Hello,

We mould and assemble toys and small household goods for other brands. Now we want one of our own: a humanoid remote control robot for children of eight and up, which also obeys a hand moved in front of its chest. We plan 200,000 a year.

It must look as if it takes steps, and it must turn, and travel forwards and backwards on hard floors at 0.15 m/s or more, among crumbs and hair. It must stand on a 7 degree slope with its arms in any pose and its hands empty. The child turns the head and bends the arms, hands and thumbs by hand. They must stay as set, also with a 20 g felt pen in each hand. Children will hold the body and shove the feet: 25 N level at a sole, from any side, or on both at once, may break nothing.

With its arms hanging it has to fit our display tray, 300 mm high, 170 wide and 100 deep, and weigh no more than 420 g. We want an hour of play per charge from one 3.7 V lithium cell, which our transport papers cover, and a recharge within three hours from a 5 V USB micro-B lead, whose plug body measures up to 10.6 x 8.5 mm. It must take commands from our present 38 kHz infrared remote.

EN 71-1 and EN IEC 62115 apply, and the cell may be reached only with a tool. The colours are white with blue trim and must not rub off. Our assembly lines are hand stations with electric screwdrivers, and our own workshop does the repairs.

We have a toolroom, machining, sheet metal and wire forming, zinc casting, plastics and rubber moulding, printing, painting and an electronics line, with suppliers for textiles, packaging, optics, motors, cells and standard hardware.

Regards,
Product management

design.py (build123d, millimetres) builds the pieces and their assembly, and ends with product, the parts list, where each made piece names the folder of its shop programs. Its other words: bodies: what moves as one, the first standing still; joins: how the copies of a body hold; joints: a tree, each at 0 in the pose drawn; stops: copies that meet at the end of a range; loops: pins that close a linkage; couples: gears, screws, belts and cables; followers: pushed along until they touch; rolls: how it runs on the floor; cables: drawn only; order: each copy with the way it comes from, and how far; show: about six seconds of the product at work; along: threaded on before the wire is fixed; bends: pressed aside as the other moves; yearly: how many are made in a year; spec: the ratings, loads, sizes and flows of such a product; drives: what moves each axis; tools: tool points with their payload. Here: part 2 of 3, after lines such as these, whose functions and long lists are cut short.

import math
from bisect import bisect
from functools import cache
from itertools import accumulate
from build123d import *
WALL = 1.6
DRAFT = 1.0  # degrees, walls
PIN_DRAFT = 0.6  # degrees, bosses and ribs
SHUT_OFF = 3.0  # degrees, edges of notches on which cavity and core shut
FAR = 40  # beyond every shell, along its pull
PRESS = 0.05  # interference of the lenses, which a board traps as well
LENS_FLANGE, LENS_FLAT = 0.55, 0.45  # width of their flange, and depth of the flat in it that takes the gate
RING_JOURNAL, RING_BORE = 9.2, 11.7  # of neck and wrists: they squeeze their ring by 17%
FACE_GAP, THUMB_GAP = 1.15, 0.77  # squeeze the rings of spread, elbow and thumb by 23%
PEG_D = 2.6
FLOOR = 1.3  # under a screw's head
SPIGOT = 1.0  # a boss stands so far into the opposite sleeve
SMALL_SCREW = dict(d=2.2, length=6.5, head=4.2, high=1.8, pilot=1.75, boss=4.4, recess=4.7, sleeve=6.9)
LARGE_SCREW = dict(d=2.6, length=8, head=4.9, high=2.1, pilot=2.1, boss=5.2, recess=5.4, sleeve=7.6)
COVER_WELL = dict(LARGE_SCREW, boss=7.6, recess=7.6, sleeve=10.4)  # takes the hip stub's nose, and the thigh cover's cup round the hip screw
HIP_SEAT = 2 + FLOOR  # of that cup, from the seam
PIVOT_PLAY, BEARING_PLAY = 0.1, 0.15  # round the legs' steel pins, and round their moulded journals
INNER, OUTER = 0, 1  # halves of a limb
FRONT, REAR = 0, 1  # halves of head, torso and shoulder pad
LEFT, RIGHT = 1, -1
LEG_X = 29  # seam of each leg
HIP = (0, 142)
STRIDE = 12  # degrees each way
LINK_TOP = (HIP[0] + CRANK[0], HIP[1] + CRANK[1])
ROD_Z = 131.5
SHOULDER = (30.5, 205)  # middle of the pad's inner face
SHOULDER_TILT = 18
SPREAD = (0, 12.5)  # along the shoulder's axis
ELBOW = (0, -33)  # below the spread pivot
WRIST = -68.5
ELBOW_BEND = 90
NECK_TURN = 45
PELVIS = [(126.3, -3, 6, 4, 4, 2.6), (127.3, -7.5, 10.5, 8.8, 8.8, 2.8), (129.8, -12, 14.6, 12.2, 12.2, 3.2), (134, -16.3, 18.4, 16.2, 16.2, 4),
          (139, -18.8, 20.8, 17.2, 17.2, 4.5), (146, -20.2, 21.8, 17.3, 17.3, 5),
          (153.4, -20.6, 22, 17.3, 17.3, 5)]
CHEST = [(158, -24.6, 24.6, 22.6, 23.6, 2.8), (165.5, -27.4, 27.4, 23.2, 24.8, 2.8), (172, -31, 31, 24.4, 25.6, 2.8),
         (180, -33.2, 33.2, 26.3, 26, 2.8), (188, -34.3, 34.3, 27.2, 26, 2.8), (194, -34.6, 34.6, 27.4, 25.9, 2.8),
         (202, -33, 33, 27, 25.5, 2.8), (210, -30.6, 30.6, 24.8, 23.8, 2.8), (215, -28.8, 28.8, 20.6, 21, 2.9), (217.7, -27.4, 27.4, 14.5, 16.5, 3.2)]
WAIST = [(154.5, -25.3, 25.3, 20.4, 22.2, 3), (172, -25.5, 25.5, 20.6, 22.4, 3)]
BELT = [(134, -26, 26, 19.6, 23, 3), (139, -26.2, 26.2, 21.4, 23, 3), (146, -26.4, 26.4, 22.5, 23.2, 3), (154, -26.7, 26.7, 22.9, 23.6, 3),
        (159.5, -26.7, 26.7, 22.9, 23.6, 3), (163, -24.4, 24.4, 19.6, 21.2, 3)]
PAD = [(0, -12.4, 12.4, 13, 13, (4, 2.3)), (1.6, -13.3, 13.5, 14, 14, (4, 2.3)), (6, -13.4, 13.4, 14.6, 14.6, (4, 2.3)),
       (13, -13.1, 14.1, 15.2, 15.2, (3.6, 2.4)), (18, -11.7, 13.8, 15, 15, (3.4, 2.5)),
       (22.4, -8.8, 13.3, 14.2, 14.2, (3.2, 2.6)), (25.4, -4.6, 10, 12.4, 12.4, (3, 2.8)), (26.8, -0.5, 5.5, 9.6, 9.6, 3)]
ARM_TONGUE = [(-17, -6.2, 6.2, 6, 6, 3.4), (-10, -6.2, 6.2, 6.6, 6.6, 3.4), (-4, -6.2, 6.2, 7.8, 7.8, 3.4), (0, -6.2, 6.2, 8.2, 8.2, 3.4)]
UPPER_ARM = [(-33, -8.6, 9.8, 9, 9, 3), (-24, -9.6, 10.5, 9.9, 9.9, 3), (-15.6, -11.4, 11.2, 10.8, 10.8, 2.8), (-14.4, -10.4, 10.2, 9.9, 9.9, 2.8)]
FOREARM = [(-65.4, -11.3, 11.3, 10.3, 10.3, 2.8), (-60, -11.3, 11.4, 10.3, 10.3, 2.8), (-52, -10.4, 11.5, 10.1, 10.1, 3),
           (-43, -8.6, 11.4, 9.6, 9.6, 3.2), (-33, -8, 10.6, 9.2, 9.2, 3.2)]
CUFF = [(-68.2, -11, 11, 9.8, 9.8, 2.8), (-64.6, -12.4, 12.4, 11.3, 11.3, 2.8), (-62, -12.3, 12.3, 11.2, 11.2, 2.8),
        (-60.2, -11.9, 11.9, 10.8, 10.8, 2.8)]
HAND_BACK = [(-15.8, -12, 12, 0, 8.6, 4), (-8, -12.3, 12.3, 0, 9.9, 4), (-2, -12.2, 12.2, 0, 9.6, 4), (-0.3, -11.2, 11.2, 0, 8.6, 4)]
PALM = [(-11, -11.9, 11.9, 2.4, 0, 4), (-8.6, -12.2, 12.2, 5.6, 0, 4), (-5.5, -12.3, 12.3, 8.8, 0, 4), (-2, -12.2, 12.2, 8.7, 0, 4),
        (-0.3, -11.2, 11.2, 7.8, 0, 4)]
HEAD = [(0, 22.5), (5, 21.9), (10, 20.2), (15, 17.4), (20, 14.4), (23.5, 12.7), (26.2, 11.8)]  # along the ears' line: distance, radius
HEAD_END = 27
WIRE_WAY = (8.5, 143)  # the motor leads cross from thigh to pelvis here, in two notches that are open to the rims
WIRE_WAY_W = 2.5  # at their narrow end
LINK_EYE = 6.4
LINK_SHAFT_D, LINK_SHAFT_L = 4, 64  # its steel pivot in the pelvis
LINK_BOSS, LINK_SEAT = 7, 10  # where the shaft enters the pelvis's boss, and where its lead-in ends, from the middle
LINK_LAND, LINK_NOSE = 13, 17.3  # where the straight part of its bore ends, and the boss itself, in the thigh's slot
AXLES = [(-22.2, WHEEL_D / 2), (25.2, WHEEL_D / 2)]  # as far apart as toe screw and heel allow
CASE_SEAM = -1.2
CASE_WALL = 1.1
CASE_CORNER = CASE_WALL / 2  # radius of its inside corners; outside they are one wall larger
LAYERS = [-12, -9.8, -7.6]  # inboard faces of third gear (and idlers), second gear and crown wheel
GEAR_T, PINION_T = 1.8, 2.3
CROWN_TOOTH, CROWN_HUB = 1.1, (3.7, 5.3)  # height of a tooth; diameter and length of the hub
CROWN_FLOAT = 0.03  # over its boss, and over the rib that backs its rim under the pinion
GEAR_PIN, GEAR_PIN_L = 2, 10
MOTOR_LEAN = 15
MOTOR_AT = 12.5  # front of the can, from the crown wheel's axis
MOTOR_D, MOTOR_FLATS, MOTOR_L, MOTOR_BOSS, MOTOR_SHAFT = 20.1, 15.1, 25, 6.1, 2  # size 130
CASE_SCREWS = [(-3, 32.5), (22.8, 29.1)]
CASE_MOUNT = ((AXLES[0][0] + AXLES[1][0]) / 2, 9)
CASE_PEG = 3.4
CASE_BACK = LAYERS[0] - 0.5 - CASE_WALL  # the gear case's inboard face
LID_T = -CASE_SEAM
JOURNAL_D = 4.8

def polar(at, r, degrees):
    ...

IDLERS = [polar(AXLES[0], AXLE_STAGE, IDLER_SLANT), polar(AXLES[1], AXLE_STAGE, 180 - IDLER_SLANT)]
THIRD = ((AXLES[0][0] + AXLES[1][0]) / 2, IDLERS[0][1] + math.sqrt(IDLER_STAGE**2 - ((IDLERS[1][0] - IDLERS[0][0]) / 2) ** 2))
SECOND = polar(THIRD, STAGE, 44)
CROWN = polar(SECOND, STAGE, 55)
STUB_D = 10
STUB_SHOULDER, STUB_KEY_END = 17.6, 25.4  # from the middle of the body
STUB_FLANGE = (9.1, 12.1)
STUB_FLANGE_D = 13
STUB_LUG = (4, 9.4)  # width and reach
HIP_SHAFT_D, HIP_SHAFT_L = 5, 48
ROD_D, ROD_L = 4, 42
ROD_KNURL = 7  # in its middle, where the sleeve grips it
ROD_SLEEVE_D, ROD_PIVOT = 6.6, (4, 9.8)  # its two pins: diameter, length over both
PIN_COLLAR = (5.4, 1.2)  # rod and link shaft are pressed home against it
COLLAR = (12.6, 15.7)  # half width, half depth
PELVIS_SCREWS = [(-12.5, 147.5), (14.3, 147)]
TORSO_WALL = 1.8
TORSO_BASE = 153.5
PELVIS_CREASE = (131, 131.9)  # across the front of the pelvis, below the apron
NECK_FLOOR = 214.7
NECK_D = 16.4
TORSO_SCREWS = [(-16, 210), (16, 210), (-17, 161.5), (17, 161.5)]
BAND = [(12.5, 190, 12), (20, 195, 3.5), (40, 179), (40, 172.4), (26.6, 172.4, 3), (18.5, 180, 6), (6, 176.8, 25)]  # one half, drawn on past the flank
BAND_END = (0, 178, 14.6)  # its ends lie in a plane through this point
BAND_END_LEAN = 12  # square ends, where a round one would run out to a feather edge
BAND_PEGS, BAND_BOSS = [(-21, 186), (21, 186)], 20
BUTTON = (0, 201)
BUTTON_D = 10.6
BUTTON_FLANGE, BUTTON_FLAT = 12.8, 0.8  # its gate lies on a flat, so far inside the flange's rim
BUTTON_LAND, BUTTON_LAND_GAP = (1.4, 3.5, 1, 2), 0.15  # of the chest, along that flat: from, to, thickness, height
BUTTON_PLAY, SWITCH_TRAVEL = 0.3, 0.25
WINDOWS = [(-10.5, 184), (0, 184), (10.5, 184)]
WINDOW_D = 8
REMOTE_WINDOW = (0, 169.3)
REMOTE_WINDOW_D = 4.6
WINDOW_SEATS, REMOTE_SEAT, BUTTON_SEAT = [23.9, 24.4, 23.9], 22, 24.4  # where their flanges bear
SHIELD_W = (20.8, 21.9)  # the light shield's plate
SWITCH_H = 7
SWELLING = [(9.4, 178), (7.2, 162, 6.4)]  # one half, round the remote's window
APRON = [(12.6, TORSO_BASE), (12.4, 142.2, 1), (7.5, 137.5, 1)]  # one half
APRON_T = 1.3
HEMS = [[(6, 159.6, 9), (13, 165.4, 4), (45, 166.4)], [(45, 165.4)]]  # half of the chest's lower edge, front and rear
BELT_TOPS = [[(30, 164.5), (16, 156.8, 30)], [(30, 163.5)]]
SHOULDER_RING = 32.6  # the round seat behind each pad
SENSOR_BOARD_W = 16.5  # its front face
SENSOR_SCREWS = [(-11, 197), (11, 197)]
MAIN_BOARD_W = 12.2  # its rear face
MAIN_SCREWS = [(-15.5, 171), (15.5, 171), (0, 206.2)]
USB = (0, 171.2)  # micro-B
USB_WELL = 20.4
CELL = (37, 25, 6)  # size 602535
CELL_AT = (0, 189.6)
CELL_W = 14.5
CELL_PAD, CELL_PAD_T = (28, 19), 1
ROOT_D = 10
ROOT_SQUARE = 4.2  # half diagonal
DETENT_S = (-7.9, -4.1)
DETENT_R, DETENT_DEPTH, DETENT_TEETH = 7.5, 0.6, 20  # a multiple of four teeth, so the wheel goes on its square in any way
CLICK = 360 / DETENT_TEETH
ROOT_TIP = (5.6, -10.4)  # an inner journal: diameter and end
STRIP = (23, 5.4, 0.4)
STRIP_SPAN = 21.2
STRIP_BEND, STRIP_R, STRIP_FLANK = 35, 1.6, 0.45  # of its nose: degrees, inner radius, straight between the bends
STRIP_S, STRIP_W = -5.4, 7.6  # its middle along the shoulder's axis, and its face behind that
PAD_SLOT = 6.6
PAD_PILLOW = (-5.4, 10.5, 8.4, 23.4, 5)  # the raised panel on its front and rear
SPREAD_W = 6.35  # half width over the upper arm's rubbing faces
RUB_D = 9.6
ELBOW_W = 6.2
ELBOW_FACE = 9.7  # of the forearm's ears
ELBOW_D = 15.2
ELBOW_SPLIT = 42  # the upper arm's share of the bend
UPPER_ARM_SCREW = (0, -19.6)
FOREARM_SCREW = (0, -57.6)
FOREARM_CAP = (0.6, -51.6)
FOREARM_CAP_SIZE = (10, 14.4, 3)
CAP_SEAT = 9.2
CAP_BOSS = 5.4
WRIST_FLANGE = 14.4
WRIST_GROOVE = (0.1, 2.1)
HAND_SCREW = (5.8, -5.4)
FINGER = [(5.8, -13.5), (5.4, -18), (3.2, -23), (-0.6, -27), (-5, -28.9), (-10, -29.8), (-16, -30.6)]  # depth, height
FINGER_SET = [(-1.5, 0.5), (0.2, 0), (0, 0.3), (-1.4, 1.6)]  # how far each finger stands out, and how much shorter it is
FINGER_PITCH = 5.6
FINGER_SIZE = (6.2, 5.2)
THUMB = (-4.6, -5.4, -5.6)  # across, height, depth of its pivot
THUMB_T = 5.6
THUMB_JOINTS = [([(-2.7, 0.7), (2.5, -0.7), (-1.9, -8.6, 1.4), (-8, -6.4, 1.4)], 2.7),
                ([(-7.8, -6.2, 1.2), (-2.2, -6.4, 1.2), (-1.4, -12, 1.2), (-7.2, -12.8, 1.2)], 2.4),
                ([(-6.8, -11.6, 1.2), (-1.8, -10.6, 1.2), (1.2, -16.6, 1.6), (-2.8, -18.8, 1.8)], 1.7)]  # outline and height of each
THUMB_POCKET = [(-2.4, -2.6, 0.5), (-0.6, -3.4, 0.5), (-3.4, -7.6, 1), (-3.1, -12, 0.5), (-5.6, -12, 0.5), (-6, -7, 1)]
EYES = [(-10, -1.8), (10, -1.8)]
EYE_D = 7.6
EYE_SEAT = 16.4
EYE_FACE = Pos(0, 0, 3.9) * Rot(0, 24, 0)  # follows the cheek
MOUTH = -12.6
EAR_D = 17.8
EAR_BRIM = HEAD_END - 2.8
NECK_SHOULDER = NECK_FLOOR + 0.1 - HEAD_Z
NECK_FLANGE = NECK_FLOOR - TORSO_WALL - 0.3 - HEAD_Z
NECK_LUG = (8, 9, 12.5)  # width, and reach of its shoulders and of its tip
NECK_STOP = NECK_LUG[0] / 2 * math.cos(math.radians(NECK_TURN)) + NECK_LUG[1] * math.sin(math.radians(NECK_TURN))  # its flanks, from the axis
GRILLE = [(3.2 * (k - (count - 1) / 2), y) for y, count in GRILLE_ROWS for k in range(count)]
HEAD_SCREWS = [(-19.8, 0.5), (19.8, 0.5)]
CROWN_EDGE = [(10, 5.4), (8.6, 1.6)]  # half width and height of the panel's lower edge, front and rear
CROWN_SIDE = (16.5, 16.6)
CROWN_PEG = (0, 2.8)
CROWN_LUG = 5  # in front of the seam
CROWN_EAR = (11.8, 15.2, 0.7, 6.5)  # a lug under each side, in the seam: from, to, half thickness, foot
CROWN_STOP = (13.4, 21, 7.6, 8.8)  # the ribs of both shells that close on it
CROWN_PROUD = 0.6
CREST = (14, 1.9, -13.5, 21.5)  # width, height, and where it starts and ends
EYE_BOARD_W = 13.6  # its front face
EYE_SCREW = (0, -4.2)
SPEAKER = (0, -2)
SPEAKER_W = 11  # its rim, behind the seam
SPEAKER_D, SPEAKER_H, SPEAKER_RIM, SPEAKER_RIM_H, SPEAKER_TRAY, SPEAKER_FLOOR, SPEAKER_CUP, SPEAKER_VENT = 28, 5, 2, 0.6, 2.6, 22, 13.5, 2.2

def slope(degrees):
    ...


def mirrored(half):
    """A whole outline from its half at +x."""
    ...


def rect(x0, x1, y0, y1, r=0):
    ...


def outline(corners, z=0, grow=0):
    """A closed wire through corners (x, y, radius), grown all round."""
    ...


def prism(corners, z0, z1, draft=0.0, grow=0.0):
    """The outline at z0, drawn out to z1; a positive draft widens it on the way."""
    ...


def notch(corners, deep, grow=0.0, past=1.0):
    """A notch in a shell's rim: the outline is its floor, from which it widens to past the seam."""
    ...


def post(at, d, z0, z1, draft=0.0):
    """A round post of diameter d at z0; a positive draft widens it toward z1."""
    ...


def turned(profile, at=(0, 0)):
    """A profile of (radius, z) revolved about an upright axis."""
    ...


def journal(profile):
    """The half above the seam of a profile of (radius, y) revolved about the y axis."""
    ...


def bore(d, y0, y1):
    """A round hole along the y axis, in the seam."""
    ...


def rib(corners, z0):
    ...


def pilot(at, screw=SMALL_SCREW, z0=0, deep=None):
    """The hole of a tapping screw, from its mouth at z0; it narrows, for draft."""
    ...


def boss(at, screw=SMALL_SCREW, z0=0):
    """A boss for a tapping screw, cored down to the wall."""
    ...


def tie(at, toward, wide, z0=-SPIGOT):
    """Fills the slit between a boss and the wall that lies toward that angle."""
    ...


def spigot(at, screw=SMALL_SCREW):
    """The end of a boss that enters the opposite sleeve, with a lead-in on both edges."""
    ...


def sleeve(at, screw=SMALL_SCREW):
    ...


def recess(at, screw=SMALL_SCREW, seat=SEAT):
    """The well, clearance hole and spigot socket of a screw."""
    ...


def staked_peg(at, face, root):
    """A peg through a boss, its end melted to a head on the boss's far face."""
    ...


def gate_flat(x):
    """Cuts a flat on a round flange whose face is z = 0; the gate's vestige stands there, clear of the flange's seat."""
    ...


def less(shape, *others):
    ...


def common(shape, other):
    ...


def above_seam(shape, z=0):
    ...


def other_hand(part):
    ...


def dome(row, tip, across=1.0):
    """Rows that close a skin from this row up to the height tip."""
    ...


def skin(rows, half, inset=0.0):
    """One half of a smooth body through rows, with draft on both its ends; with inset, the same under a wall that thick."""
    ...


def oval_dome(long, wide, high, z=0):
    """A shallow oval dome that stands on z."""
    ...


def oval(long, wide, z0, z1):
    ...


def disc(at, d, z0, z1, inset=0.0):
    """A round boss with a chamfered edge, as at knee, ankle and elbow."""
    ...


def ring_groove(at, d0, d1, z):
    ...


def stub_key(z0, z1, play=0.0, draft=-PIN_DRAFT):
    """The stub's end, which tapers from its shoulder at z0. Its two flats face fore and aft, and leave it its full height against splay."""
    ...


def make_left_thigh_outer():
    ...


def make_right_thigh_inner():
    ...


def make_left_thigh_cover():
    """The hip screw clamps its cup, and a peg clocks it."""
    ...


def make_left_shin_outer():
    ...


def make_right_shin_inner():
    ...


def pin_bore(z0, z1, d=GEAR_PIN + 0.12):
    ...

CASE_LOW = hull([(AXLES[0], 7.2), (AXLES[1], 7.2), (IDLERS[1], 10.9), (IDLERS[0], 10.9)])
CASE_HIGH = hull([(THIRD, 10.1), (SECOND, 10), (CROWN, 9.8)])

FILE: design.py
GEAR_PINS = [(IDLERS[0], 0, GEAR_T), (IDLERS[1], 0, GEAR_T), (THIRD, 0, PINION_T + GEAR_T), (SECOND, 1, PINION_T + GEAR_T),
             (CROWN, 2, CROWN_HUB[1])]  # place, layer, length of the gear
PIN_FOOT = [LAYERS[0] - 1.6, LAYERS[1] - 1.6, LAYERS[1] - 1.1]
MOTOR_PLANE = Pos(*CROWN) * Rot(0, 0, MOTOR_LEAN)


def cradle(inset):
    """Half of the motor's seat, with the room of its pinion; the corners at their ends are rounded."""
    wall = CASE_WALL - inset
    r, y0, y1 = MOTOR_D / 2 + 0.08 + wall, MOTOR_AT - 0.1 - wall, MOTOR_AT + MOTOR_L + 0.1 + wall
    can = common(journal([(0, y0 - 0.2), (r, y0), (r, y1), (0, y1 + 0.2)]), prism(rect(-20, 20, 0, 50), -1, MOTOR_FLATS / 2 + 0.02 + wall)).solid()
    ends = [edge for edge in can.edges() if edge.center().Z > 1 and abs(edge.center().Y - (y0 + y1) / 2) > 1]
    tunnel = journal([(0, 3.1 - wall), (3.12 + wall, 3.1 - wall), (3.12 + wall, MOTOR_AT + 1), (0, MOTOR_AT + 1)])
    nose = tunnel.edges().filter_by(GeomType.CIRCLE).sort_by(Axis.Y)[0]
    return MOTOR_PLANE * (can.fillet(CASE_CORNER + wall, ends) + tunnel.fillet(CASE_CORNER + wall, [nose]))


def cradle_notches(grow=0.0):
    """The motor's terminals and rear bearing stand out of the case."""
    end = MOTOR_AT + MOTOR_L
    return [MOTOR_PLANE * prism(rect(-8, 8, end - 1, end + 5), -1, 1.4 + grow, -DRAFT, grow), MOTOR_PLANE * bore(MOTOR_BOSS + 0.4 + 2 * grow,
            end - 0.9, end + 4.9)]


@cache
def tray_body(inset=0.0):
    low, high = (CASE_SEAM - layer + 0.5 + CASE_WALL - inset for layer in LAYERS[:2])
    with BuildPart() as tray:
        for corners, deep in ((CASE_LOW, low), (CASE_HIGH, high)):
            room = prism(corners, 0, deep, -DRAFT, -inset)
            add(room.fillet(CASE_CORNER + CASE_WALL - inset, room.faces().sort_by(Axis.Z)[-1].edges()))
        add(cradle(inset))
    return tray.part


@cache
def make_right_gear_case():
    deep = lambda w: CASE_SEAM - w
    backing = MOTOR_PLANE * rib(rect(-0.6, 0.6, 6.4, 9.2), deep(LAYERS[2] + PINION_T) + CROWN_FLOAT)  # under the crown wheel's rim, at the pinion
    with BuildPart() as tray:
        add(tray_body())
        add([MOTOR_PLANE * prism(rect(-8, 8, 4, MOTOR_AT), 0, 3, -DRAFT), *(post(at, 4.2, 8, deep(PIN_FOOT[layer]) + 1, -DRAFT)
                for at, layer, _ in GEAR_PINS)])
        add([post(at, 4.9, 0, 7.2, -DRAFT) for at in CASE_SCREWS])
        add(less(tray_body(CASE_WALL), backing,
                 *(post(at, 3.7, deep(LAYERS[layer]) + (CROWN_FLOAT if at == CROWN else 0.1), FAR, PIN_DRAFT) for at, layer, _ in GEAR_PINS),
                 *(post(at, JOURNAL_D + 2.2, deep(LAYERS[0]) + 0.1, FAR) for at in AXLES),
                 post(CASE_MOUNT, 4.4, 6, FAR, PIN_DRAFT)), mode=Mode.SUBTRACT)
        add([post(at, GEAR_PIN + 0.03, 0, deep(PIN_FOOT[layer])) for at, layer, _ in GEAR_PINS], mode=Mode.SUBTRACT)
        add([*(post(at, JOURNAL_D + 0.2, 0, FAR) for at in AXLES), *(pilot(at) for at in CASE_SCREWS),
             Pos(0, 0, -CASE_BACK + CASE_SEAM) * pilot(CASE_MOUNT).mirror(Plane.XY), *cradle_notches()], mode=Mode.SUBTRACT)
    return tray.part


@cache
def make_left_gear_lid():
    with BuildPart() as lid:
        add([prism(CASE_LOW, 0, LID_T), prism(CASE_HIGH, 0, LID_T), MOTOR_PLANE * prism(rect(-8, 8, 4, MOTOR_AT), 0, LID_T),
             *(post(at, 5.2, 0, LID_T) for at in CASE_SCREWS)])
        add(cradle(0))
        add([cradle(CASE_WALL), *cradle_notches()], mode=Mode.SUBTRACT)
        add([post(at, 4.2, 0, LAYERS[layer] + long + 0.15 - CASE_SEAM, -PIN_DRAFT) for at, layer, long in GEAR_PINS])
        add([turned([(0, 0.5), (CASE_PEG / 2, 0.5), (CASE_PEG / 2, LID_T + 2.6), (CASE_PEG / 2 - 0.3, LID_T + 2.9), (0, LID_T + 2.9)], at)
             for at in (CASE_MOUNT, SECOND)])  # located in the foot
        add([post(at, GEAR_PIN + 0.04, PIN_FOOT[layer] + GEAR_PIN_L + 0.1 - CASE_SEAM, -FAR, PIN_DRAFT) for at, layer, _ in GEAR_PINS],
            mode=Mode.SUBTRACT)
        add([*(post(at, JOURNAL_D + 0.2, -1, 2) for at in AXLES), *(post(at, SMALL_SCREW["d"] + 0.3, -1, 2) for at in CASE_SCREWS)],
            mode=Mode.SUBTRACT)
    return lid.part


# ---- Pelvis: drawn as seen from the side, z across the body ----
@cache
def pelvis_body(inset=0.0):
    wide, deep = COLLAR
    lip = TORSO_BASE + TORSO_WALL + 0.1
    with BuildPart() as pelvis:
        add(skin(PELVIS, OUTER, inset))
        add(prism(rect(-deep, deep, 148, lip + 1.7), 0, wide - inset, -DRAFT, -inset))
        if not inset:
            add(prism(rect(-deep + 0.5, deep - 0.5, lip, lip + 1.6), 0, wide + 2.9, -PIN_DRAFT))  # the flange that the torso's rim grips
    return pelvis.part


def pelvis_notches(grow=0.0):
    """The motor leads are laid in from above, down a slot in the side, and rise through the collar."""
    y, z = WIRE_WAY
    half = WIRE_WAY_W / 2
    return [notch(rect(-8.8, 8.8, 152, 165), 8, grow), notch(rect(y - half, y + half, z - 3.3, 163, 1), 19, past=0.9)]


def stub_lug(z0, z1, grow=0.0):
    wide, reach = STUB_LUG
    return prism(rect(-reach - grow, 0, -wide / 2, wide / 2), z0, z1)


def stub_stop():
    """The lug of a stub, swept through the stride."""
    return [stub_lug(STUB_FLANGE[0] - 1, STUB_FLANGE[1] + 0.1, 0.25).moved(Pos(*HIP) * Rot(0, 0, a)) for a in (-STRIDE, 0, STRIDE)]


def rod_bearing(grow=0.0):
    """The holes for the rod sleeve's two pins, half in each shell."""
    wide, long = ROD_PIVOT
    return bore(wide + PIVOT_PLAY + grow, ROD_Z - long / 2 - 1, ROD_Z + long / 2 + 1)


def link_nose():
    """The link shaft's boss stands out of the pelvis's rounded underside, and carries the shaft all round, close to the link."""
    r = LINK_EYE / 2
    return turned([(0, LINK_BOSS), (r + 0.1, LINK_BOSS), (r, LINK_NOSE - 0.3), (r - 0.3, LINK_NOSE), (0, LINK_NOSE)], LINK_TOP)


def pelvis_half(fastening, link_bore):
    """What both halves have: stub bearing with its stops, sleeve bearings, seat of the link shaft, rod channel and lead slot."""
    r, sleeve_r, reach = ROD_D / 2, ROD_SLEEVE_D / 2, STUB_LUG[1]
    bearing = post(HIP, STUB_FLANGE_D, STUB_FLANGE[1] + 0.1, FAR, PIN_DRAFT)
    stops = rib(rect(0.45 - reach, 2.25 - reach, 120, 152.5), STUB_FLANGE[0])  # from floor to roof, with a gap for the lug
    brace = rib(rect(PELVIS_SCREWS[0][0] + 1.4, 1 - reach, PELVIS_SCREWS[0][1] - 1.2, PELVIS_SCREWS[0][1] + 1.2), STUB_FLANGE[0] + 0.2)
    web = rib(rect(1 - reach, -5, HIP[1] - 0.8, HIP[1] + 0.8), STUB_FLANGE[1] + 0.3)
    seats = [rib(rect(-6, 8, ROD_Z + sleeve_r + 0.2, HIP[1] - STUB_D / 2 - 0.4), -1), rib(rect(-3.6, 3.6, 120, ROD_Z - sleeve_r - 0.15), -1)]
    with BuildPart() as shell:
        add(pelvis_body())
        add(link_nose())
        add(less(pelvis_body(WALL), bearing, stops, brace, web, *seats, post(LINK_TOP, LINK_SHAFT_D + 3, LINK_BOSS, FAR, PIN_DRAFT),
                 *map(fastening, PELVIS_SCREWS)), mode=Mode.SUBTRACT)
        add([post(HIP, STUB_D + BEARING_PLAY, STUB_FLANGE[1], FAR, -PIN_DRAFT), *stub_stop(), *pelvis_notches()], mode=Mode.SUBTRACT)
        add([rod_bearing(), prism(rect(-r - 2.6, r + 2.6, ROD_Z - r - 0.25, ROD_Z + r + 0.25, r), 3, FAR),
             turned([(0, LINK_BOSS), (link_bore / 2 + 0.3, LINK_BOSS), (link_bore / 2, LINK_SEAT), (link_bore / 2, LINK_LAND),
                     (link_bore / 2 + (FAR - LINK_LAND) * slope(PIN_DRAFT), FAR), (0, FAR)], LINK_TOP)],
            mode=Mode.SUBTRACT)
        add(prism(rect(-20, -7, *PELVIS_CREASE), -1, FAR) - skin(PELVIS, OUTER, 0.4), mode=Mode.SUBTRACT)
    return shell.part


@cache
def make_pelvis_left():
    with BuildPart() as shell:
        add(pelvis_half(sleeve, LINK_SHAFT_D + 0.05))
        add([recess(at) for at in PELVIS_SCREWS], mode=Mode.SUBTRACT)
    return shell.part


@cache
def pelvis_boss_half():
    with BuildPart() as shell:
        add(pelvis_half(boss, LINK_SHAFT_D - 0.02))  # grips the knurl
        add([spigot(at) for at in PELVIS_SCREWS])
    return shell.part


def make_hip_stub():
    """Turns in the pelvis. The steel hip shaft runs on into the thigh, whose inner half sits on the flats and whose outer half on the nose;
    together they bear 40 N sideways on the sole. The lug ends the swing."""
    z0, z1 = STUB_FLANGE
    r, floor, nose, end = (HIP_SHAFT_D + PIVOT_PLAY) / 2, HIP_SHAFT_L / 2 + 0.1, COVER_WELL["boss"] / 2, LEG_X + HIP_SEAT - FLOOR
    with BuildPart() as stub:
        with BuildSketch(Plane.XY.offset(z0)):
            Circle(STUB_FLANGE_D / 2)
            Rectangle(2 * STUB_FLANGE_D, 7, mode=Mode.INTERSECT)
            Circle(STUB_D / 2)
        extrude(amount=z1 - z0)
        add([stub_lug(z0, z1), post((0, 0), STUB_D, z1, STUB_SHOULDER, -PIN_DRAFT)])
        add(common(Pos(-HIP[0], -HIP[1]) * stub_key(STUB_SHOULDER, STUB_KEY_END), post((0, 0), 2 * nose + 0.15, STUB_KEY_END, z1, 40)))
        add(turned([(0, STUB_KEY_END), (nose + 0.05, STUB_KEY_END), (nose, end - 0.6), (nose - 0.6, end), (0, end)]))
        add(turned([(0, z0), (r + 0.5, z0), (r + 0.14, z0 + 0.4), (r, floor), (0, floor)]), mode=Mode.SUBTRACT)
        add(Pos(0, 0, end) * pilot((0, 0), LARGE_SCREW).mirror(Plane.XY), mode=Mode.SUBTRACT)
    return stub.part


def make_rod_sleeve():
    wide, long = ROD_PIVOT
    with BuildPart() as part:
        for way in (-1, 1):
            add(post((0, 0), ROD_SLEEVE_D, 0, way * ROD_KNURL / 2, -PIN_DRAFT))
        Cylinder(wide / 2, long, rotation=(90, 0, 0))
        add(pin_bore(-ROD_KNURL / 2, ROD_KNURL / 2, ROD_D - 0.02), mode=Mode.SUBTRACT)
    return part.part

def plain_pin(d, length):
    with BuildPart() as pin:
        Cylinder(d / 2, length, align=(Align.CENTER, Align.CENTER, Align.MIN))
        chamfer(pin.edges().filter_by(GeomType.CIRCLE), d / 10)
    return pin.part


def make_hip_shaft():
    return plain_pin(HIP_SHAFT_D, HIP_SHAFT_L)


def collared_profile(d, length, seat):
    """(radius, z) of a pointed pin whose collar stands on z = seat."""
    r, lead, (wide, thick) = d / 2, d / 8, PIN_COLLAR
    return [(0, 0), (r - lead, 0), (r, lead), (r, seat), (wide / 2, seat), (wide / 2, seat + thick), (r, seat + thick), (r, length - lead),
            (r - lead, length), (0, length)]


def collared_pin(*sizes):
    with BuildPart() as pin:
        add(turned(collared_profile(*sizes)))
    return pin.part


def make_link_shaft():
    return collared_pin(LINK_SHAFT_D, LINK_SHAFT_L, LINK_SHAFT_L / 2 - LINK_BOSS)


def make_coupling_rod():
    """It stays straight up to 50 N on each knee, when both legs are pushed the same way."""
    return collared_pin(ROD_D, ROD_L, (ROD_L + ROD_KNURL) / 2)


# ---- Torso: drawn as seen from its own side, front or rear ----
def shoulder_plane(side):
    """x runs across the shoulder's axis, y outward along it."""
    return Pos(side * SHOULDER[0], SHOULDER[1]) * Rot(0, 0, side * (SHOULDER_TILT - 90))


@cache
def chest_skin(half, inset=0.0):
    return skin(CHEST, half, inset)


@cache
def torso_body(half, inset=0.0):
    face = polar(SHOULDER, -0.6, SHOULDER_TILT)
    edge = mirrored([*HEMS[half], (45, 180), polar(face, -20, 90 + SHOULDER_TILT), polar(face, 17, 90 + SHOULDER_TILT), (14.6, 221),
                     (10.4, NECK_FLOOR)])
    with BuildPart() as torso:
        add(chest_skin(half, inset))
        add([shoulder_plane(side) * common(bore(SHOULDER_RING - 2 * inset, -9, 2), prism(rect(-20, 20, -10, 3), 0, FAR)) - prism(rect(-50, 50,
                217 - inset, 230), -1, FAR, DRAFT) for side in (LEFT, RIGHT)])
        add(prism(edge, -1, FAR, -DRAFT, -inset), mode=Mode.INTERSECT)
        add(skin([(WAIST[0][0] - (1 if inset else 0), *WAIST[0][1:]), WAIST[1]], half, inset))
    return torso.part


def belt_edge(half):
    return mirrored([*(reversed(APRON) if half == FRONT else []), (30, TORSO_BASE), *BELT_TOPS[half]])


@cache
def torso_outside(half):
    with BuildPart() as torso:
        add(torso_body(half))
        add(common(skin(BELT, half), prism(belt_edge(half), -1, FAR, -DRAFT)))
        if half == FRONT:
            add(prism(mirrored(SWELLING), 22.2, 24.7, -35))
    return torso.part


def torso_notches(half, grow=0.0):
    """Openings for neck, shoulder roots and the pelvis's collar."""
    wide, deep = COLLAR
    return [bore(RING_BORE + 2 * grow, 211, 222), *(shoulder_plane(side) * bore(ROOT_D + 0.2 + 2 * grow, -4, 6) for side in (LEFT, RIGHT)),
            notch(rect(-wide - 0.1, wide + 0.1, 125, 156.7), deep + 0.15, grow)]


def apron_hollow(inset=APRON_T, grow=0.0):
    """The front of the pelvis lies behind the apron."""
    hollow = common(skin([(125, -26, 26, 17, 23, 3), *BELT[1:]], FRONT, inset), prism(rect(-20, 20, 124, TORSO_BASE + 0.7), -1, FAR, -DRAFT, grow))
    return common(hollow, notch(rect(-13.1, 13.1, 120, 160), 23, grow))


def behind_band(gap=0.0):
    return Pos(*BAND_END) * Rot(-BAND_END_LEAN, 0, 0) * prism(rect(-60, 60, -50, 50), -gap, -FAR)


def band_outline(grow=0.0):
    return prism(mirrored(BAND), 8, FAR, PIN_DRAFT if grow else 0, grow) - behind_band(grow)


def band_recess():
    return band_outline(0.1) - chest_skin(FRONT, 0.6)


def lens_seat(at, d, seat):
    """A bore for a lens, which is pressed in from inside until its flange meets the seat."""
    r, lean = d / 2, slope(PIN_DRAFT)
    return turned([(0, seat - 2.6), (r + 0.76, seat - 2.6), (r + 0.72, seat), (r, seat), (r - 8 * lean, seat + 8), (0, seat + 8)], at)


def strip_seats():
    """Two blocks for each detent strip, with their pockets. They face up while the torso is loaded, and the arm's wheel is laid on the strip."""
    long, wide, thick = STRIP
    blocks = [rib(rect(x, x + 2.2, STRIP_S - wide / 2 - 1.2, -1.6), STRIP_W - 1) for x in (-STRIP_SPAN / 2 - 2.2, STRIP_SPAN / 2)]
    pocket = prism(rect(-long / 2 - 0.15, long / 2 + 0.15, STRIP_S - wide / 2 - 0.15, STRIP_S + wide / 2 + 0.15), 5, STRIP_W + thick)
    return [shoulder_plane(side) * (block - pocket) for side in (LEFT, RIGHT) for block in blocks]


def root_cradles():
    """A rib behind each detent wheel is the arm's inner bearing."""
    cradle = rib(rect(-4.2, 4.2, DETENT_S[0] - 1.95, DETENT_S[0] - 0.75), -1) - bore(ROOT_TIP[0] + 0.2, ROOT_TIP[1] - 1, DETENT_S[0])
    return [shoulder_plane(side) * cradle for side in (LEFT, RIGHT)]


def button_lands():
    """They face the flat of the button's flange, one on each side of its gate, and keep the button upright."""
    (start, end, thick, high), (x, y) = BUTTON_LAND, BUTTON
    face = x + BUTTON_FLANGE / 2 - BUTTON_FLAT + BUTTON_LAND_GAP
    return [rib(rect(face, face + thick, *sorted((y + s * start, y + s * end))), BUTTON_SEAT - high) for s in (1, -1)]


@cache
def make_torso_front():
    tubes = prism(rect(WINDOWS[0][0] - 5.8, WINDOWS[2][0] + 5.8, WINDOWS[0][1] - 5.8, WINDOWS[0][1] + 5.8, 5.7), 22, FAR, PIN_DRAFT)  # seats of the three windows
    seats = [post(BUTTON, BUTTON_D + 4.8, BUTTON_SEAT - 0.8, FAR), post(REMOTE_WINDOW, REMOTE_WINDOW_D + 3.6, REMOTE_SEAT - 0.8, FAR),
             *(post(at, 5, BAND_BOSS, FAR, PIN_DRAFT) for at in BAND_PEGS)]
    bosses = [*(boss(at, LARGE_SCREW) for at in TORSO_SCREWS), *(boss(at, z0=SENSOR_BOARD_W) for at in SENSOR_SCREWS)]
    bosses += [tie(at, toward, 4, STRIP_W + STRIP[2] + 1) for at, toward in zip(TORSO_SCREWS, (180 - SHOULDER_TILT, SHOULDER_TILT))]
    with BuildPart() as shell:
        add(torso_outside(FRONT))
        add(less(torso_body(FRONT, TORSO_WALL), tubes, *seats, *button_lands(), *bosses, *root_cradles()), mode=Mode.SUBTRACT)
        add([spigot(at, LARGE_SCREW) for at in TORSO_SCREWS])
        add(apron_hollow(), mode=Mode.SUBTRACT)
        add([band_recess(), *torso_notches(FRONT)], mode=Mode.SUBTRACT)
        add([lens_seat(at, WINDOW_D, seat) for at, seat in zip(WINDOWS, WINDOW_SEATS)], mode=Mode.SUBTRACT)
        add([lens_seat(REMOTE_WINDOW, REMOTE_WINDOW_D, REMOTE_SEAT), less(post(BUTTON, BUTTON_D + 2.6, 21, BUTTON_SEAT), *button_lands()),
             *(post(at, PEG_D, 18, FAR) for at in BAND_PEGS)], mode=Mode.SUBTRACT)
        add(turned([(0, 20), (BUTTON_D / 2 + 0.2, 20), (BUTTON_D / 2 + 0.2, 26.2), (BUTTON_D / 2 + 1.6, 28), (0, 28)], BUTTON), mode=Mode.SUBTRACT)
    return shell.part


def usb_well(grow=0.0):
    """Takes the body of a USB micro-B plug, 10.6 x 8.5 at most."""
    return prism(rect(USB[0] - 6.2, USB[0] + 6.2, USB[1] - 4.4, USB[1] + 4.4, 1.2), USB_WELL - grow, FAR, DRAFT, grow)


@cache
def make_torso_rear():
    long, wide, thick = CELL
    x, y = CELL_AT
    stops = [rib(rect(s, s + 1.6, 210.8, 216), 3.5) for s in (NECK_STOP + 0.03, -NECK_STOP - 1.63)]  # for the neck's lug
    bay = [*(rib(rect(s - 0.6, s + 0.6, t - 2, t + 2), CELL_W + 1) for s in (x - long / 2 - 1.2, x + long / 2 + 1.2) for t in (y - 7, y + 7)),
           *(rib(rect(s - 3, s + 3, t - 0.6, t + 0.6), CELL_W + 1) for s in (x - 12, x + 12) for t in (y - wide / 2 - 1.2, y + wide / 2 + 1.2)),
           *(rib(rect(x - 14, x + 14, t - 0.6, t + 0.6), CELL_W + thick + CELL_PAD_T) for t in (y - 7, y, y + 7))]
    bosses = [*(sleeve(at, LARGE_SCREW) for at in TORSO_SCREWS), *(boss(at, z0=MAIN_BOARD_W) for at in MAIN_SCREWS)]
    with BuildPart() as shell:
        add(torso_outside(REAR))
        add(less(torso_body(REAR, TORSO_WALL), *stops, *bay, *bosses, *strip_seats(), *root_cradles(), usb_well(1.2)), mode=Mode.SUBTRACT)
        add([*(recess(at, LARGE_SCREW) for at in TORSO_SCREWS), *torso_notches(REAR)], mode=Mode.SUBTRACT)
        add([usb_well(), prism(rect(USB[0] - 4.4, USB[0] + 4.4, USB[1] - 2, USB[1] + 2, 0.8), 15, USB_WELL + 1)], mode=Mode.SUBTRACT)  # for a USB micro-B plug
    return shell.part


@cache
def make_chest_band(peg=staked_peg):
    with BuildPart() as band:
        add(band_outline())
        add(chest_skin(FRONT, -0.8), mode=Mode.INTERSECT)
        add(chest_skin(FRONT, 0.5), mode=Mode.SUBTRACT)
        add([turned([(0, 20), (WINDOW_D / 2 + 0.15, 20), (WINDOW_D / 2 + 0.15, 26.6), (WINDOW_D / 2 + 0.7, 28.6), (0, 28.6)], at) for at in WINDOWS],
            mode=Mode.SUBTRACT)
        add([peg(at, BAND_BOSS, 24.6) for at in BAND_PEGS])
    return band.part


def lens(d, high, crown):
    """A cup with a domed face and a flange, pressed in from inside; the flange's face is z = 0."""
    r = (d + PRESS) / 2
    with BuildPart() as cup:
        with BuildSketch(Plane.XZ):
            with BuildLine():
                Polyline((r - 0.3, high - crown), (r - (high - crown - 0.3) * slope(PIN_DRAFT), high - crown - 0.3), (r, 0), (r + LENS_FLANGE, 0),
                         (r + LENS_FLANGE, -1), (r - 1.1, -1), (r - 1.1, high - crown - 0.9), (0, high - 1.2), (0, high))
                TangentArc((0, high), (r - 0.3, high - crown), tangent=(1, 0))
            make_face()
        revolve(axis=Axis.Z)
        add(gate_flat(r + LENS_FLANGE - LENS_FLAT), mode=Mode.SUBTRACT)
    return cup.part


def make_sensor_window():
    return lens(WINDOW_D, 3.3, 0.7)


def make_remote_window():
    return lens(REMOTE_WINDOW_D, 3, 0.4)


def make_light_shield():
    """Black tubes round both emitters keep their light off the receivers; its three rims trap the windows."""
    (z0, z1), r = SHIELD_W, 2.95
    middle = (z0 + z1) / 2
    with BuildPart() as shield:
        add(prism(rect(WINDOWS[0][0] - 5, WINDOWS[2][0] + 5, WINDOWS[0][1] - 5, WINDOWS[0][1] + 5, 4.6), z0, z1))
        add([post(at, WINDOW_D + 0.3, z0, SENSOR_BOARD_W, -PIN_DRAFT) for at in WINDOWS[::2]])
        add([post(at, WINDOW_D + 1.1, z1, seat - 1.15, -PIN_DRAFT) for at, seat in zip(WINDOWS, WINDOW_SEATS)])
        add([turned([(0, middle - 6), (r + 0.1, middle - 6), (r, middle), (r + 0.1, middle + 6), (0, middle + 6)], at) for at in WINDOWS],
            mode=Mode.SUBTRACT)
    return shield.part


def make_power_button():
    r, flange, top, stem = BUTTON_D / 2, BUTTON_FLANGE / 2, 3.2, SENSOR_BOARD_W + SWITCH_H + BUTTON_PLAY - BUTTON_SEAT
    with BuildPart() as button:
        add(turned([(0, top), (r - 0.7, top), (r, top - 0.6), (r, 0), (flange, 0), (flange, -1), (r - 1.2, -1), (r - 1.2, top - 1.6),
                    (1.3, top - 1.6), (1.2, stem), (0, stem)]))
        add(gate_flat(flange - BUTTON_FLAT), mode=Mode.SUBTRACT)
        with BuildSketch(Plane.XY.offset(top)):  # the moulded relief on its face
            Circle(3.3)
            Circle(2.3, mode=Mode.SUBTRACT)
            with Locations((0, 2.5)):
                Rectangle(2.8, 3, mode=Mode.SUBTRACT)
            with Locations((0, 1.7)):
                Rectangle(1, 3.6)
        extrude(amount=-0.35, mode=Mode.SUBTRACT)
    return button.part


def make_detent_wheel():
    teeth = [(*polar((0, 0), r, (k + f) * CLICK), 0.3) for k in range(DETENT_TEETH) for r, f in ((DETENT_R - DETENT_DEPTH - 0.05, 0),
            (DETENT_R + 0.05, 0.5))]
    with BuildPart() as wheel:
        add(prism(teeth, 0, DETENT_S[1] - DETENT_S[0]))
        add(prism([polar((0, 0), ROOT_SQUARE + 0.08, a) for a in (0, 90, 180, 270)], -1, 5), mode=Mode.SUBTRACT)
    return wheel.part


def make_detent_strip():
    """A steel leaf with a nose, drawn 0.4 into the wheel that it presses on. Its ends lie loose on two ledges; the detent holds about 0.1 N m."""
    long, wide, thick = STRIP
    r, bend = STRIP_R + thick / 2, math.radians(STRIP_BEND)
    depth = 2 * r * (1 - math.cos(bend)) + STRIP_FLANK * math.sin(bend)
    with BuildPart() as strip:
        with BuildSketch(Plane.XZ):
            with BuildLine():
                nose = JernArc((0, thick / 2 - depth), (1, 0), r, STRIP_BEND)
                flank = PolarLine(nose @ 1, STRIP_FLANK, STRIP_BEND)
                shoulder = JernArc(flank @ 1, flank % 1, r, -STRIP_BEND)
                Line(shoulder @ 1, (long / 2, thick / 2))
                mirror(about=Plane.YZ)
            trace(line_width=thick)
        extrude(amount=wide / 2, both=True)
    return strip.part


# ---- Head: drawn about its middle, as seen from its own side ----
@cache
def skull(inset=0.0):
    """Half a spindle about the line of the ears."""
    curve = Edge.make_spline([Vector(x, r) for x, r in [*((-x, r) for x, r in reversed(HEAD[1:])), *HEAD]])
    points = [curve.position_at(k / 16) + Vector(curve.tangent_at(k / 16).Y, -curve.tangent_at(k / 16).X) * inset for k in range(17)]
    points = [p for p in points if abs(p.X) < HEAD[-1][0] - inset - 1.2]
    end, rim = HEAD_END - inset, HEAD[-1][1] - inset * 0.75
    with BuildPart() as half:
        with BuildSketch():
            with BuildLine():
                Spline((0.8 - end, rim), *points, (end - 0.8, rim))
                Polyline((end - 0.8, rim), (end - 0.25, rim - 0.9), (end + 0.5, 0), (-end - 0.5, 0), (0.25 - end, rim - 0.9), (0.8 - end, rim))
            make_face()
        revolve(axis=Axis.X, revolution_arc=180)
    return half.part


@cache
def head_body(inset=0.0):
    r, j = NECK_D / 2, RING_JOURNAL / 2
    neck = [(0, -15), (r, -15), (r, NECK_SHOULDER + 0.1), (j, NECK_SHOULDER), (j, NECK_FLANGE), (r, NECK_FLANGE - 0.1), (r, NECK_FLANGE - 1.4),
            (0, NECK_FLANGE - 1.7)]
    throat = [(0, -15), (r - inset, -15), (r - inset, NECK_SHOULDER + inset + 0.6), (j - inset, NECK_SHOULDER + inset), (j - inset, -34), (0, -34)]
    with BuildPart() as head:
        add(skull(inset))
        add(journal(throat if inset else neck))
    return head.part


def crown_window(half, grow=0.0):
    return prism(mirrored([(*CROWN_EDGE[half], 2.5), CROWN_SIDE, (CROWN_SIDE[0] + 5, 30)]), -1, FAR, -DRAFT, grow + 0.3)


def ear_holes(grow=0.0):
    return [Rot(0, 0, a) * bore(EAR_D + 0.2 + 2 * grow, HEAD_END - 3, 33) for a in (90, -90)]


def throat(grow=0.0):
    """The way of the wires through the neck."""
    return bore(RING_JOURNAL - 2 * WALL + 2 * grow, -35, NECK_SHOULDER + 0.5)


def ear_ribs():
    return [prism(rect(*sorted((s * 21.5, s * (EAR_BRIM - 0.25))), -0.1, 1.1), -1, FAR, PIN_DRAFT) for s in (1, -1)]


def crown_stops():
    x0, x1, y0, y1 = CROWN_STOP
    return [rib(rect(*sorted((s * x0, s * x1)), y0, y1), CROWN_EAR[2] + 0.1) for s in (1, -1)]


def neck_lug():
    """Ends the neck's turn. Its flanks lie flat on the torso's ribs, and its tip reaches further along them than the neck can give in its O-ring."""
    wide, _, tip = NECK_LUG
    lug = prism(rect(-wide / 2, wide / 2, NECK_FLANGE - 1.35, NECK_FLANGE - 0.15), 6.5, tip, -PIN_DRAFT)
    return less(lug, *(Rot(0, s * (90 - NECK_TURN), 0) * prism(rect(-FAR, FAR, -FAR, 0), NECK_STOP, FAR) for s in (1, -1)))


@cache
def make_head_front():
    seats = [post(at, EYE_D + 3.6, EYE_SEAT - 0.8, FAR, PIN_DRAFT) for at in EYES]
    with BuildPart() as shell:
        add(head_body())
        add(less(head_body(WALL), *map(boss, HEAD_SCREWS), boss(EYE_SCREW, z0=EYE_BOARD_W), *seats, *ear_ribs(), *crown_stops(),
                 post(CROWN_PEG, PEG_D, 3, FAR, PIN_DRAFT)), mode=Mode.SUBTRACT)
        add([spigot(at) for at in HEAD_SCREWS])
        add([crown_window(FRONT), *ear_holes(), *(lens_seat(at, EYE_D, EYE_SEAT) for at in EYES)], mode=Mode.SUBTRACT)
        add(post((0, MOUTH), 1.8, 15, FAR, DRAFT), mode=Mode.SUBTRACT)
        with Locations(Rot(math.degrees(math.asin(-MOUTH / HEAD[0][1])), 0, 0) * Pos(0, 0, HEAD[0][1] + 3.2)):  # the dimple round the mouth
            Sphere(3.8, rotation=(0, 90, 0), mode=Mode.SUBTRACT)
    return shell.part


@cache
def make_head_rear():
    r = SPEAKER_D / 2
    seat = turned([(r + 0.15, SPEAKER_W - 1.5), (r + 1.25, SPEAKER_W - 1.5), (r + 1.9, FAR), (r - 1.9, FAR), (r - 1.2, SPEAKER_W),
                   (r + 0.1, SPEAKER_W)], SPEAKER)
    with BuildPart() as shell:
        add(head_body())
        add(neck_lug())
        add(less(head_body(WALL), *map(sleeve, HEAD_SCREWS), seat, *ear_ribs(), *crown_stops()), mode=Mode.SUBTRACT)
        add([*map(recess, HEAD_SCREWS), crown_window(REAR), *ear_holes()], mode=Mode.SUBTRACT)
        add([post(at, 1.7, SPEAKER_W + 1, FAR) for at in GRILLE], mode=Mode.SUBTRACT)
    return shell.part


@cache
def crown_outline():
    """The windows of both shells, less the seam's gap."""
    with BuildPart() as window:
        add([Rot(0, 0, 180 * half) * Rot(90, 0, 0) * above_seam(crown_window(half, -0.15)) for half in (FRONT, REAR)])
    return window.part


@cache
def make_crown():
    """Drawn upright, the face toward -y. A peg of the front shell holds its middle lug down, and ribs of both shells hold the other two fore and aft."""
    r, (wide, high, start, end), (x0, x1, half, foot) = HEAD[0][1], CREST, CROWN_EAR
    with BuildPart() as ridge:
        with BuildSketch():
            with BuildLine():
                ThreePointArc((-wide / 2, r - 1.4), (0, r + high), (wide / 2, r - 1.4))
                Line((wide / 2, r - 1.4), (-wide / 2, r - 1.4))
            make_face()
        revolve(axis=Axis.X, revolution_arc=180)
        add(prism(rect(-wide, wide, start, end), 0, FAR, -DRAFT), mode=Mode.INTERSECT)
    with BuildPart() as crown:
        add(skull(-CROWN_PROUD))
        add(ridge.part)
        add(skull(WALL - 0.4) - prism(rect(-3.2, 3.2, -CROWN_LUG - 1.5, -CROWN_LUG), -1, FAR, PIN_DRAFT), mode=Mode.SUBTRACT)
        add(common(crown.part, crown_outline()) + common(crown.part, prism(rect(-5, 5, -CROWN_LUG - 3, -CROWN_LUG + 2), 0.1, 12)), mode=Mode.REPLACE)
        add([common(skull(WALL / 4), prism(rect(*sorted((s * x0, s * x1)), -half, half), foot, FAR, PIN_DRAFT)) for s in (1, -1)])
        add(Pos(0, 0, CROWN_PEG[1]) * bore(PEG_D + 0.2, -10, 0), mode=Mode.SUBTRACT)
    return crown.part


def make_ear_disc():
    r, top = EAR_D / 2, HEAD_END + 0.7 - EAR_BRIM
    with BuildPart() as ear:
        with BuildSketch(Plane.XZ):
            with BuildLine():
                Polyline((r, top - 0.8), (r, 1), (r + 0.8, 1), (r + 0.8, 0), (r - 1.3, 0), (r - 1.3, top - 2), (0, top - 1.4), (0, top))
                TangentArc((0, top), (r, top - 0.8), tangent=(1, 0))
            make_face()
        revolve(axis=Axis.Z)
    return ear.part


def eye_hollow(grow=0.0):
    return post((0, 0), EYE_D - 2.25 + 2 * grow, -3.5, 5, -DRAFT) - EYE_FACE * post((0, 0), 16, grow - 1.7, 6)


def make_eye_lens():
    """Its face follows the cheek's slope; the pupil is a dish inside a ring. The eye board behind its flange keeps it in."""
    r, foot = (EYE_D + PRESS) / 2, EYE_BOARD_W + 0.15 - EYE_SEAT
    with BuildPart() as eye:
        add(turned([(0, foot), (r + 0.5, foot), (r + LENS_FLANGE, -1), (r + LENS_FLANGE, 0), (r, 0), (r - 7 * slope(PIN_DRAFT), 7), (0, 7)]))
        add(EYE_FACE * turned([(0, -0.5), (2.1, -0.5), (2.5, 0), (8, 0), (8, 6), (0, 6)]), mode=Mode.SUBTRACT)
        add([eye_hollow(), gate_flat(r + LENS_FLANGE - LENS_FLAT)], mode=Mode.SUBTRACT)
    return eye.part


# ---- Shoulder pad: x up across the shoulder's axis, y outward along it ----
@cache
def pad_body(inset=0.0):
    r = ROOT_D / 2
    root = [(0, 3), (r, 3), (r, -2.7), (r + 1.3, -2.8), (r + 1.3, DETENT_S[1] + 0.2), (0, DETENT_S[1] + 0.05)]
    with BuildPart() as pad:
        add(skin(PAD, OUTER, inset))
        add(journal([(0, 3), (r - inset, 3), (r - inset, -2.2), (0, -2.4)] if inset else root))
    return pad.part


def pad_notches(grow=0.0):
    """The slot that the upper arm swings in, round at its top."""
    top = Pos(2.8, 0) * journal([(0, 14), (PAD_SLOT + grow, 14), (PAD_SLOT + grow, 35), (0, 35)])
    return [notch(rect(-20, 2.7, 2.95, 36), PAD_SLOT + 0.05, grow), top]


def rubbing_ring(at, z):
    """The pivot's screw draws two of these onto the upper arm, one of them through an O-ring, and the arm stays as it is set."""
    return post(at, RUB_D, z, FAR, PIN_DRAFT) - post(at, 5, 0, FAR + 1)


def pad_half(fastening, gap=0.0):
    tip, end = ROOT_TIP
    with BuildPart() as shell:
        add(pad_body())
        add(common(skin(PAD, OUTER, -0.9), prism(rect(*PAD_PILLOW), 9, 17, -12, 1.2)))
        add(Rot(90, 0, 0) * prism([(-ROOT_SQUARE, 0), (ROOT_SQUARE, 0), (0, ROOT_SQUARE)], -DETENT_S[1] - 0.5, -DETENT_S[0]))  # half of the square that keys the detent wheel
        add(journal([(0, DETENT_S[0]), (tip / 2, DETENT_S[0]), (tip / 2, end + 0.4), (tip / 2 - 0.3, end + 0.05), (0, end)]))
        add([pad_body(WALL), *pad_notches()], mode=Mode.SUBTRACT)
        add(common(pad_body(WALL / 2), fastening + rubbing_ring(SPREAD, SPREAD_W + gap)))
    return shell.part


@cache
def make_left_pad_rear():
    with BuildPart() as shell:
        add(pad_half(sleeve(SPREAD), FACE_GAP))
        add(recess(SPREAD), mode=Mode.SUBTRACT)
    return shell.part


@cache
def make_right_pad_front():
    with BuildPart() as shell:
        add(pad_half(sleeve(SPREAD) - pilot(SPREAD, deep=13)))
        add(spigot(SPREAD))
    return shell.part


# ---- Upper arm and forearm: drawn as seen from the side, about the spread pivot ----
def elbow_wedge(a0, a1, inset):
    """What lies between two planes through the elbow's axis is left free for bending."""
    return prism([ELBOW, polar(ELBOW, 30, a0), polar(ELBOW, 45, (a0 + a1) / 2), polar(ELBOW, 30, a1)], -1, FAR, PIN_DRAFT, inset + 0.01)


@cache
def upper_arm_body(inset=0.0):
    with BuildPart() as arm:
        add(skin(UPPER_ARM, OUTER, inset))
        add(elbow_wedge(180 - ELBOW_SPLIT, 260, inset), mode=Mode.SUBTRACT)
        add(post(ELBOW, ELBOW_D + 0.6 + 2 * inset, ELBOW_W - inset, FAR, DRAFT), mode=Mode.SUBTRACT)
        add(post(ELBOW, ELBOW_D - 1 - 2 * inset, 0, ELBOW_W - inset, -DRAFT))
        add(skin([(-19, *ARM_TONGUE[0][1:]), *ARM_TONGUE[1:], *dome(ARM_TONGUE[-1], 8.2, 0.25)], OUTER, inset))
    return arm.part


def upper_arm_notches(grow=0.0):
    """The eye that turns on the pad's pivot tube."""
    d = SMALL_SCREW["sleeve"] + 0.2 + 2 * grow
    return [Rot(0, a, 0) * post((0, 0), d, -SPIGOT, 12, PIN_DRAFT) for a in (90, -90)]


def upper_arm_half(fastening):
    with BuildPart() as shell:
        add(upper_arm_body())
        add([above_seam(Rot(0, a, 0) * turned([(0, 5), (RUB_D / 2, 5), (RUB_D / 2, SPREAD_W - 0.01), (0, SPREAD_W + 0.04)])) for a in (90, -90)])  # faces for the pad's rings
        add(less(upper_arm_body(WALL), fastening), mode=Mode.SUBTRACT)
        for eye in upper_arm_notches():
            add(eye, mode=Mode.SUBTRACT)
        add(post(ELBOW, SMALL_SCREW["sleeve"] + 0.4, 2, FAR), mode=Mode.SUBTRACT)
    return shell.part


@cache
def make_left_upper_arm_outer():
    with BuildPart() as shell:
        add(upper_arm_half(boss(UPPER_ARM_SCREW)))
        add(spigot(UPPER_ARM_SCREW))
    return shell.part


@cache
def make_right_upper_arm_inner():
    with BuildPart() as shell:
        add(upper_arm_half(sleeve(UPPER_ARM_SCREW)))
        add(recess(UPPER_ARM_SCREW), mode=Mode.SUBTRACT)
    return shell.part


@cache
def forearm_body(inset=0.0):
    with BuildPart() as arm:
        add(skin(FOREARM, OUTER, inset))
        add(skin(CUFF, OUTER, inset))
        add(elbow_wedge(100, 180 + ELBOW_BEND - ELBOW_SPLIT, inset), mode=Mode.SUBTRACT)
        add(disc(ELBOW, ELBOW_D, 0, ELBOW_FACE, inset))
    return arm.part


def forearm_notches(grow=0.0):
    return [post(ELBOW, ELBOW_D + 0.35 + 2 * grow, ELBOW_W + 0.2 + grow, -1, SHUT_OFF), bore(RING_BORE + 2 * grow, WRIST - 4, WRIST + 3)]


def forearm_half(fastenings, pivot, gap=0.0):
    with BuildPart() as shell:
        add(forearm_body())
        add(less(forearm_body(WALL), *fastenings), mode=Mode.SUBTRACT)
        add(forearm_notches(), mode=Mode.SUBTRACT)
        add(common(forearm_body(WALL / 2), pivot + rubbing_ring(ELBOW, ELBOW_W + gap)))
        add(ring_groove(ELBOW, 6.4, 8.8, ELBOW_FACE), mode=Mode.SUBTRACT)
    return shell.part


def cap_seat(grow=0.0):
    wide, long, _ = FOREARM_CAP_SIZE
    return Pos(*FOREARM_CAP) * Rot(0, 0, 90) * oval(long + 0.2 + 2 * grow, wide + 0.2 + 2 * grow, CAP_SEAT - grow, FAR)


@cache
def make_left_forearm_outer():
    with BuildPart() as shell:
        add(forearm_half([boss(FOREARM_SCREW), post(FOREARM_CAP, 5, CAP_BOSS, FAR, PIN_DRAFT), cap_seat(1.2)],
                         sleeve(ELBOW) - pilot(ELBOW, deep=ELBOW_FACE - WALL)))
        add([spigot(ELBOW), spigot(FOREARM_SCREW)])
        add([cap_seat(), post(FOREARM_CAP, PEG_D, 3, FAR)], mode=Mode.SUBTRACT)
    return shell.part


@cache
def make_right_forearm_inner():
    with BuildPart() as shell:
        add(forearm_half([sleeve(FOREARM_SCREW)], sleeve(ELBOW), FACE_GAP))
        add([recess(ELBOW), recess(FOREARM_SCREW)], mode=Mode.SUBTRACT)
    return shell.part


def make_forearm_cap(peg=staked_peg):
    wide, long, high = FOREARM_CAP_SIZE
    with BuildPart() as cap:
        add([oval(long, wide, 0, 0.8), oval_dome(long, wide, high, 0.8)])
        add(oval_dome(long - 2.4, wide - 2.4, high - 0.4, -0.1), mode=Mode.SUBTRACT)
        add(peg((0, 0), CAP_BOSS - CAP_SEAT, high))
    return cap.part

# ---- Hand: drawn about the wrist, z out of the back or the palm ----
@cache
def hand_body(half, inset=0.0):
    r, flange, (y0, y1) = RING_JOURNAL / 2, WRIST_FLANGE / 2, WRIST_GROOVE
    stub = [(0, -2.5), (flange - 0.5, -1.4), (flange - 0.5, y0 - 0.05), (r, y0), (r, y1), (flange, y1 + 0.05), (flange, y1 + 1.3), (0, y1 + 1.5)]
    with BuildPart() as hand:
        add(skin((PALM, HAND_BACK)[half], half, inset))
        add(journal([(0, -2.5), (r - inset, -2.5), (r - inset, 2), (0, 2.1)] if inset else stub))
    return hand.part


def finger_path(k):
    lift, short = FINGER_SET[k]
    return Edge.make_spline([Vector((k - 1.5) * FINGER_PITCH, y - lift * min(i / 5, 0.8), z + lift * (1 - i / 6) + short * (i == 6))
                             for i, (z, y) in enumerate(FINGER)])


def finger(k):
    """An oval section swept along the curl of a finger."""
    path = finger_path(k)
    sizes = [(0, 1), (0.12, 1), (0.25, 1), (0.38, 1), (0.5, 1), (0.62, 1), (0.74, 1), (0.84, 1), (0.91, 0.98), (0.96, 0.85), (0.99, 0.6), (1, 0.4)]
    return Solid.make_loft([Wire([Edge.make_ellipse(FINGER_SIZE[0] / 2 * f, FINGER_SIZE[1] / 2 * f,
                                                    Plane(path.position_at(t), x_dir=(1, 0, 0), z_dir=path.tangent_at(t)))]) for t, f in sizes])


def thumb_pin_slot(z0, z1):
    return prism(rect(THUMB[0] - 5.15, THUMB[0] + 5.15, THUMB[1] - 1, THUMB[1] + 1), z0, z1)


def thumb_cheeks(z0, z1, thick, wide, draft):
    half = THUMB_T / 2 + THUMB_GAP
    return [prism(rect(x, x + thick, THUMB[1] - wide / 2, THUMB[1] + wide / 2), z0, z1, draft) for x in (THUMB[0] - half - thick, THUMB[0] + half)]


@cache
def make_left_hand():
    with BuildPart() as hand:
        add(hand_body(OUTER))
        for k, (lift, _) in enumerate(FINGER_SET):
            x, (z, y) = (k - 1.5) * FINGER_PITCH, FINGER[3]
            add(finger(k))
            add(Pos(x, y - 0.6 * lift - 0.6, z + lift / 2 + 0.5) * Rot(0, 90, 0) * turned([(0, -2.3), (1.7, -2.3), (2.4, -1.5), (2.4, 1.5),
                    (1.7, 2.3), (0, 2.3)]))  # knuckle
        add(less(hand_body(OUTER, WALL), boss(HAND_SCREW), rib(rect(-14, 14, PALM[0][0] + 0.2, PALM[0][0] + 1.4), -1),
                 *thumb_cheeks(-1, FAR, 1.4, 1.8, PIN_DRAFT)), mode=Mode.SUBTRACT)
        add([spigot(HAND_SCREW), *thumb_cheeks(0, THUMB[2] + 1, 1.4, 1.8, -PIN_DRAFT)])  # two posts hold the thumb's pin down
    return hand.part


def thumb_window():
    return prism(rect(THUMB[0] - THUMB_T / 2 - 0.5, THUMB[0] + THUMB_T / 2 + 0.5, -14, THUMB[1] + 3.1), -0.1, FAR, DRAFT)


@cache
def make_right_palm():
    with BuildPart() as palm:
        add(hand_body(INNER))
        add(less(hand_body(INNER, WALL), sleeve(HAND_SCREW), *thumb_cheeks(3.8, FAR, 4.4, 4.4, PIN_DRAFT)), mode=Mode.SUBTRACT)
        add([recess(HAND_SCREW), thumb_window()], mode=Mode.SUBTRACT)
        add(thumb_pin_slot(-1, 1 - THUMB[2]), mode=Mode.SUBTRACT)
    return palm.part


def thumb_pocket(grow=0.0):
    return prism(THUMB_POCKET, -THUMB_T, 0.2 + grow, -DRAFT, grow)


@cache
def make_left_thumb():
    """Drawn about its pin, as seen from the front; three joints in relief, cored from the rear."""
    with BuildPart() as thumb:
        add(post((0, 0), 5.6, -THUMB_T / 2, THUMB_T / 2, -PIN_DRAFT))
        for corners, top in THUMB_JOINTS:
            add(Solid.make_loft([outline(corners, -THUMB_T / 2), outline(corners, top - 0.9, -0.1), outline(corners, top, -1)], ruled=True))
        add(thumb_pocket(), mode=Mode.SUBTRACT)
        add(post((0, 0), GEAR_PIN + 0.2, -5, 5), mode=Mode.SUBTRACT)
    return thumb.part


# ---- The other hand of each handed piece ----
def make_right_thigh_outer():
    return other_hand(make_left_thigh_outer())


def make_left_thigh_inner():
    return other_hand(make_right_thigh_inner())


def make_right_thigh_cover():
    return other_hand(make_left_thigh_cover())


def make_right_shin_outer():
    return other_hand(make_left_shin_outer())


def make_left_shin_inner():
    return other_hand(make_right_shin_inner())


def make_left_gear_case():
    return other_hand(make_right_gear_case())


def make_right_gear_lid():
    return other_hand(make_left_gear_lid())


def make_right_pad_rear():
    return other_hand(make_left_pad_rear())
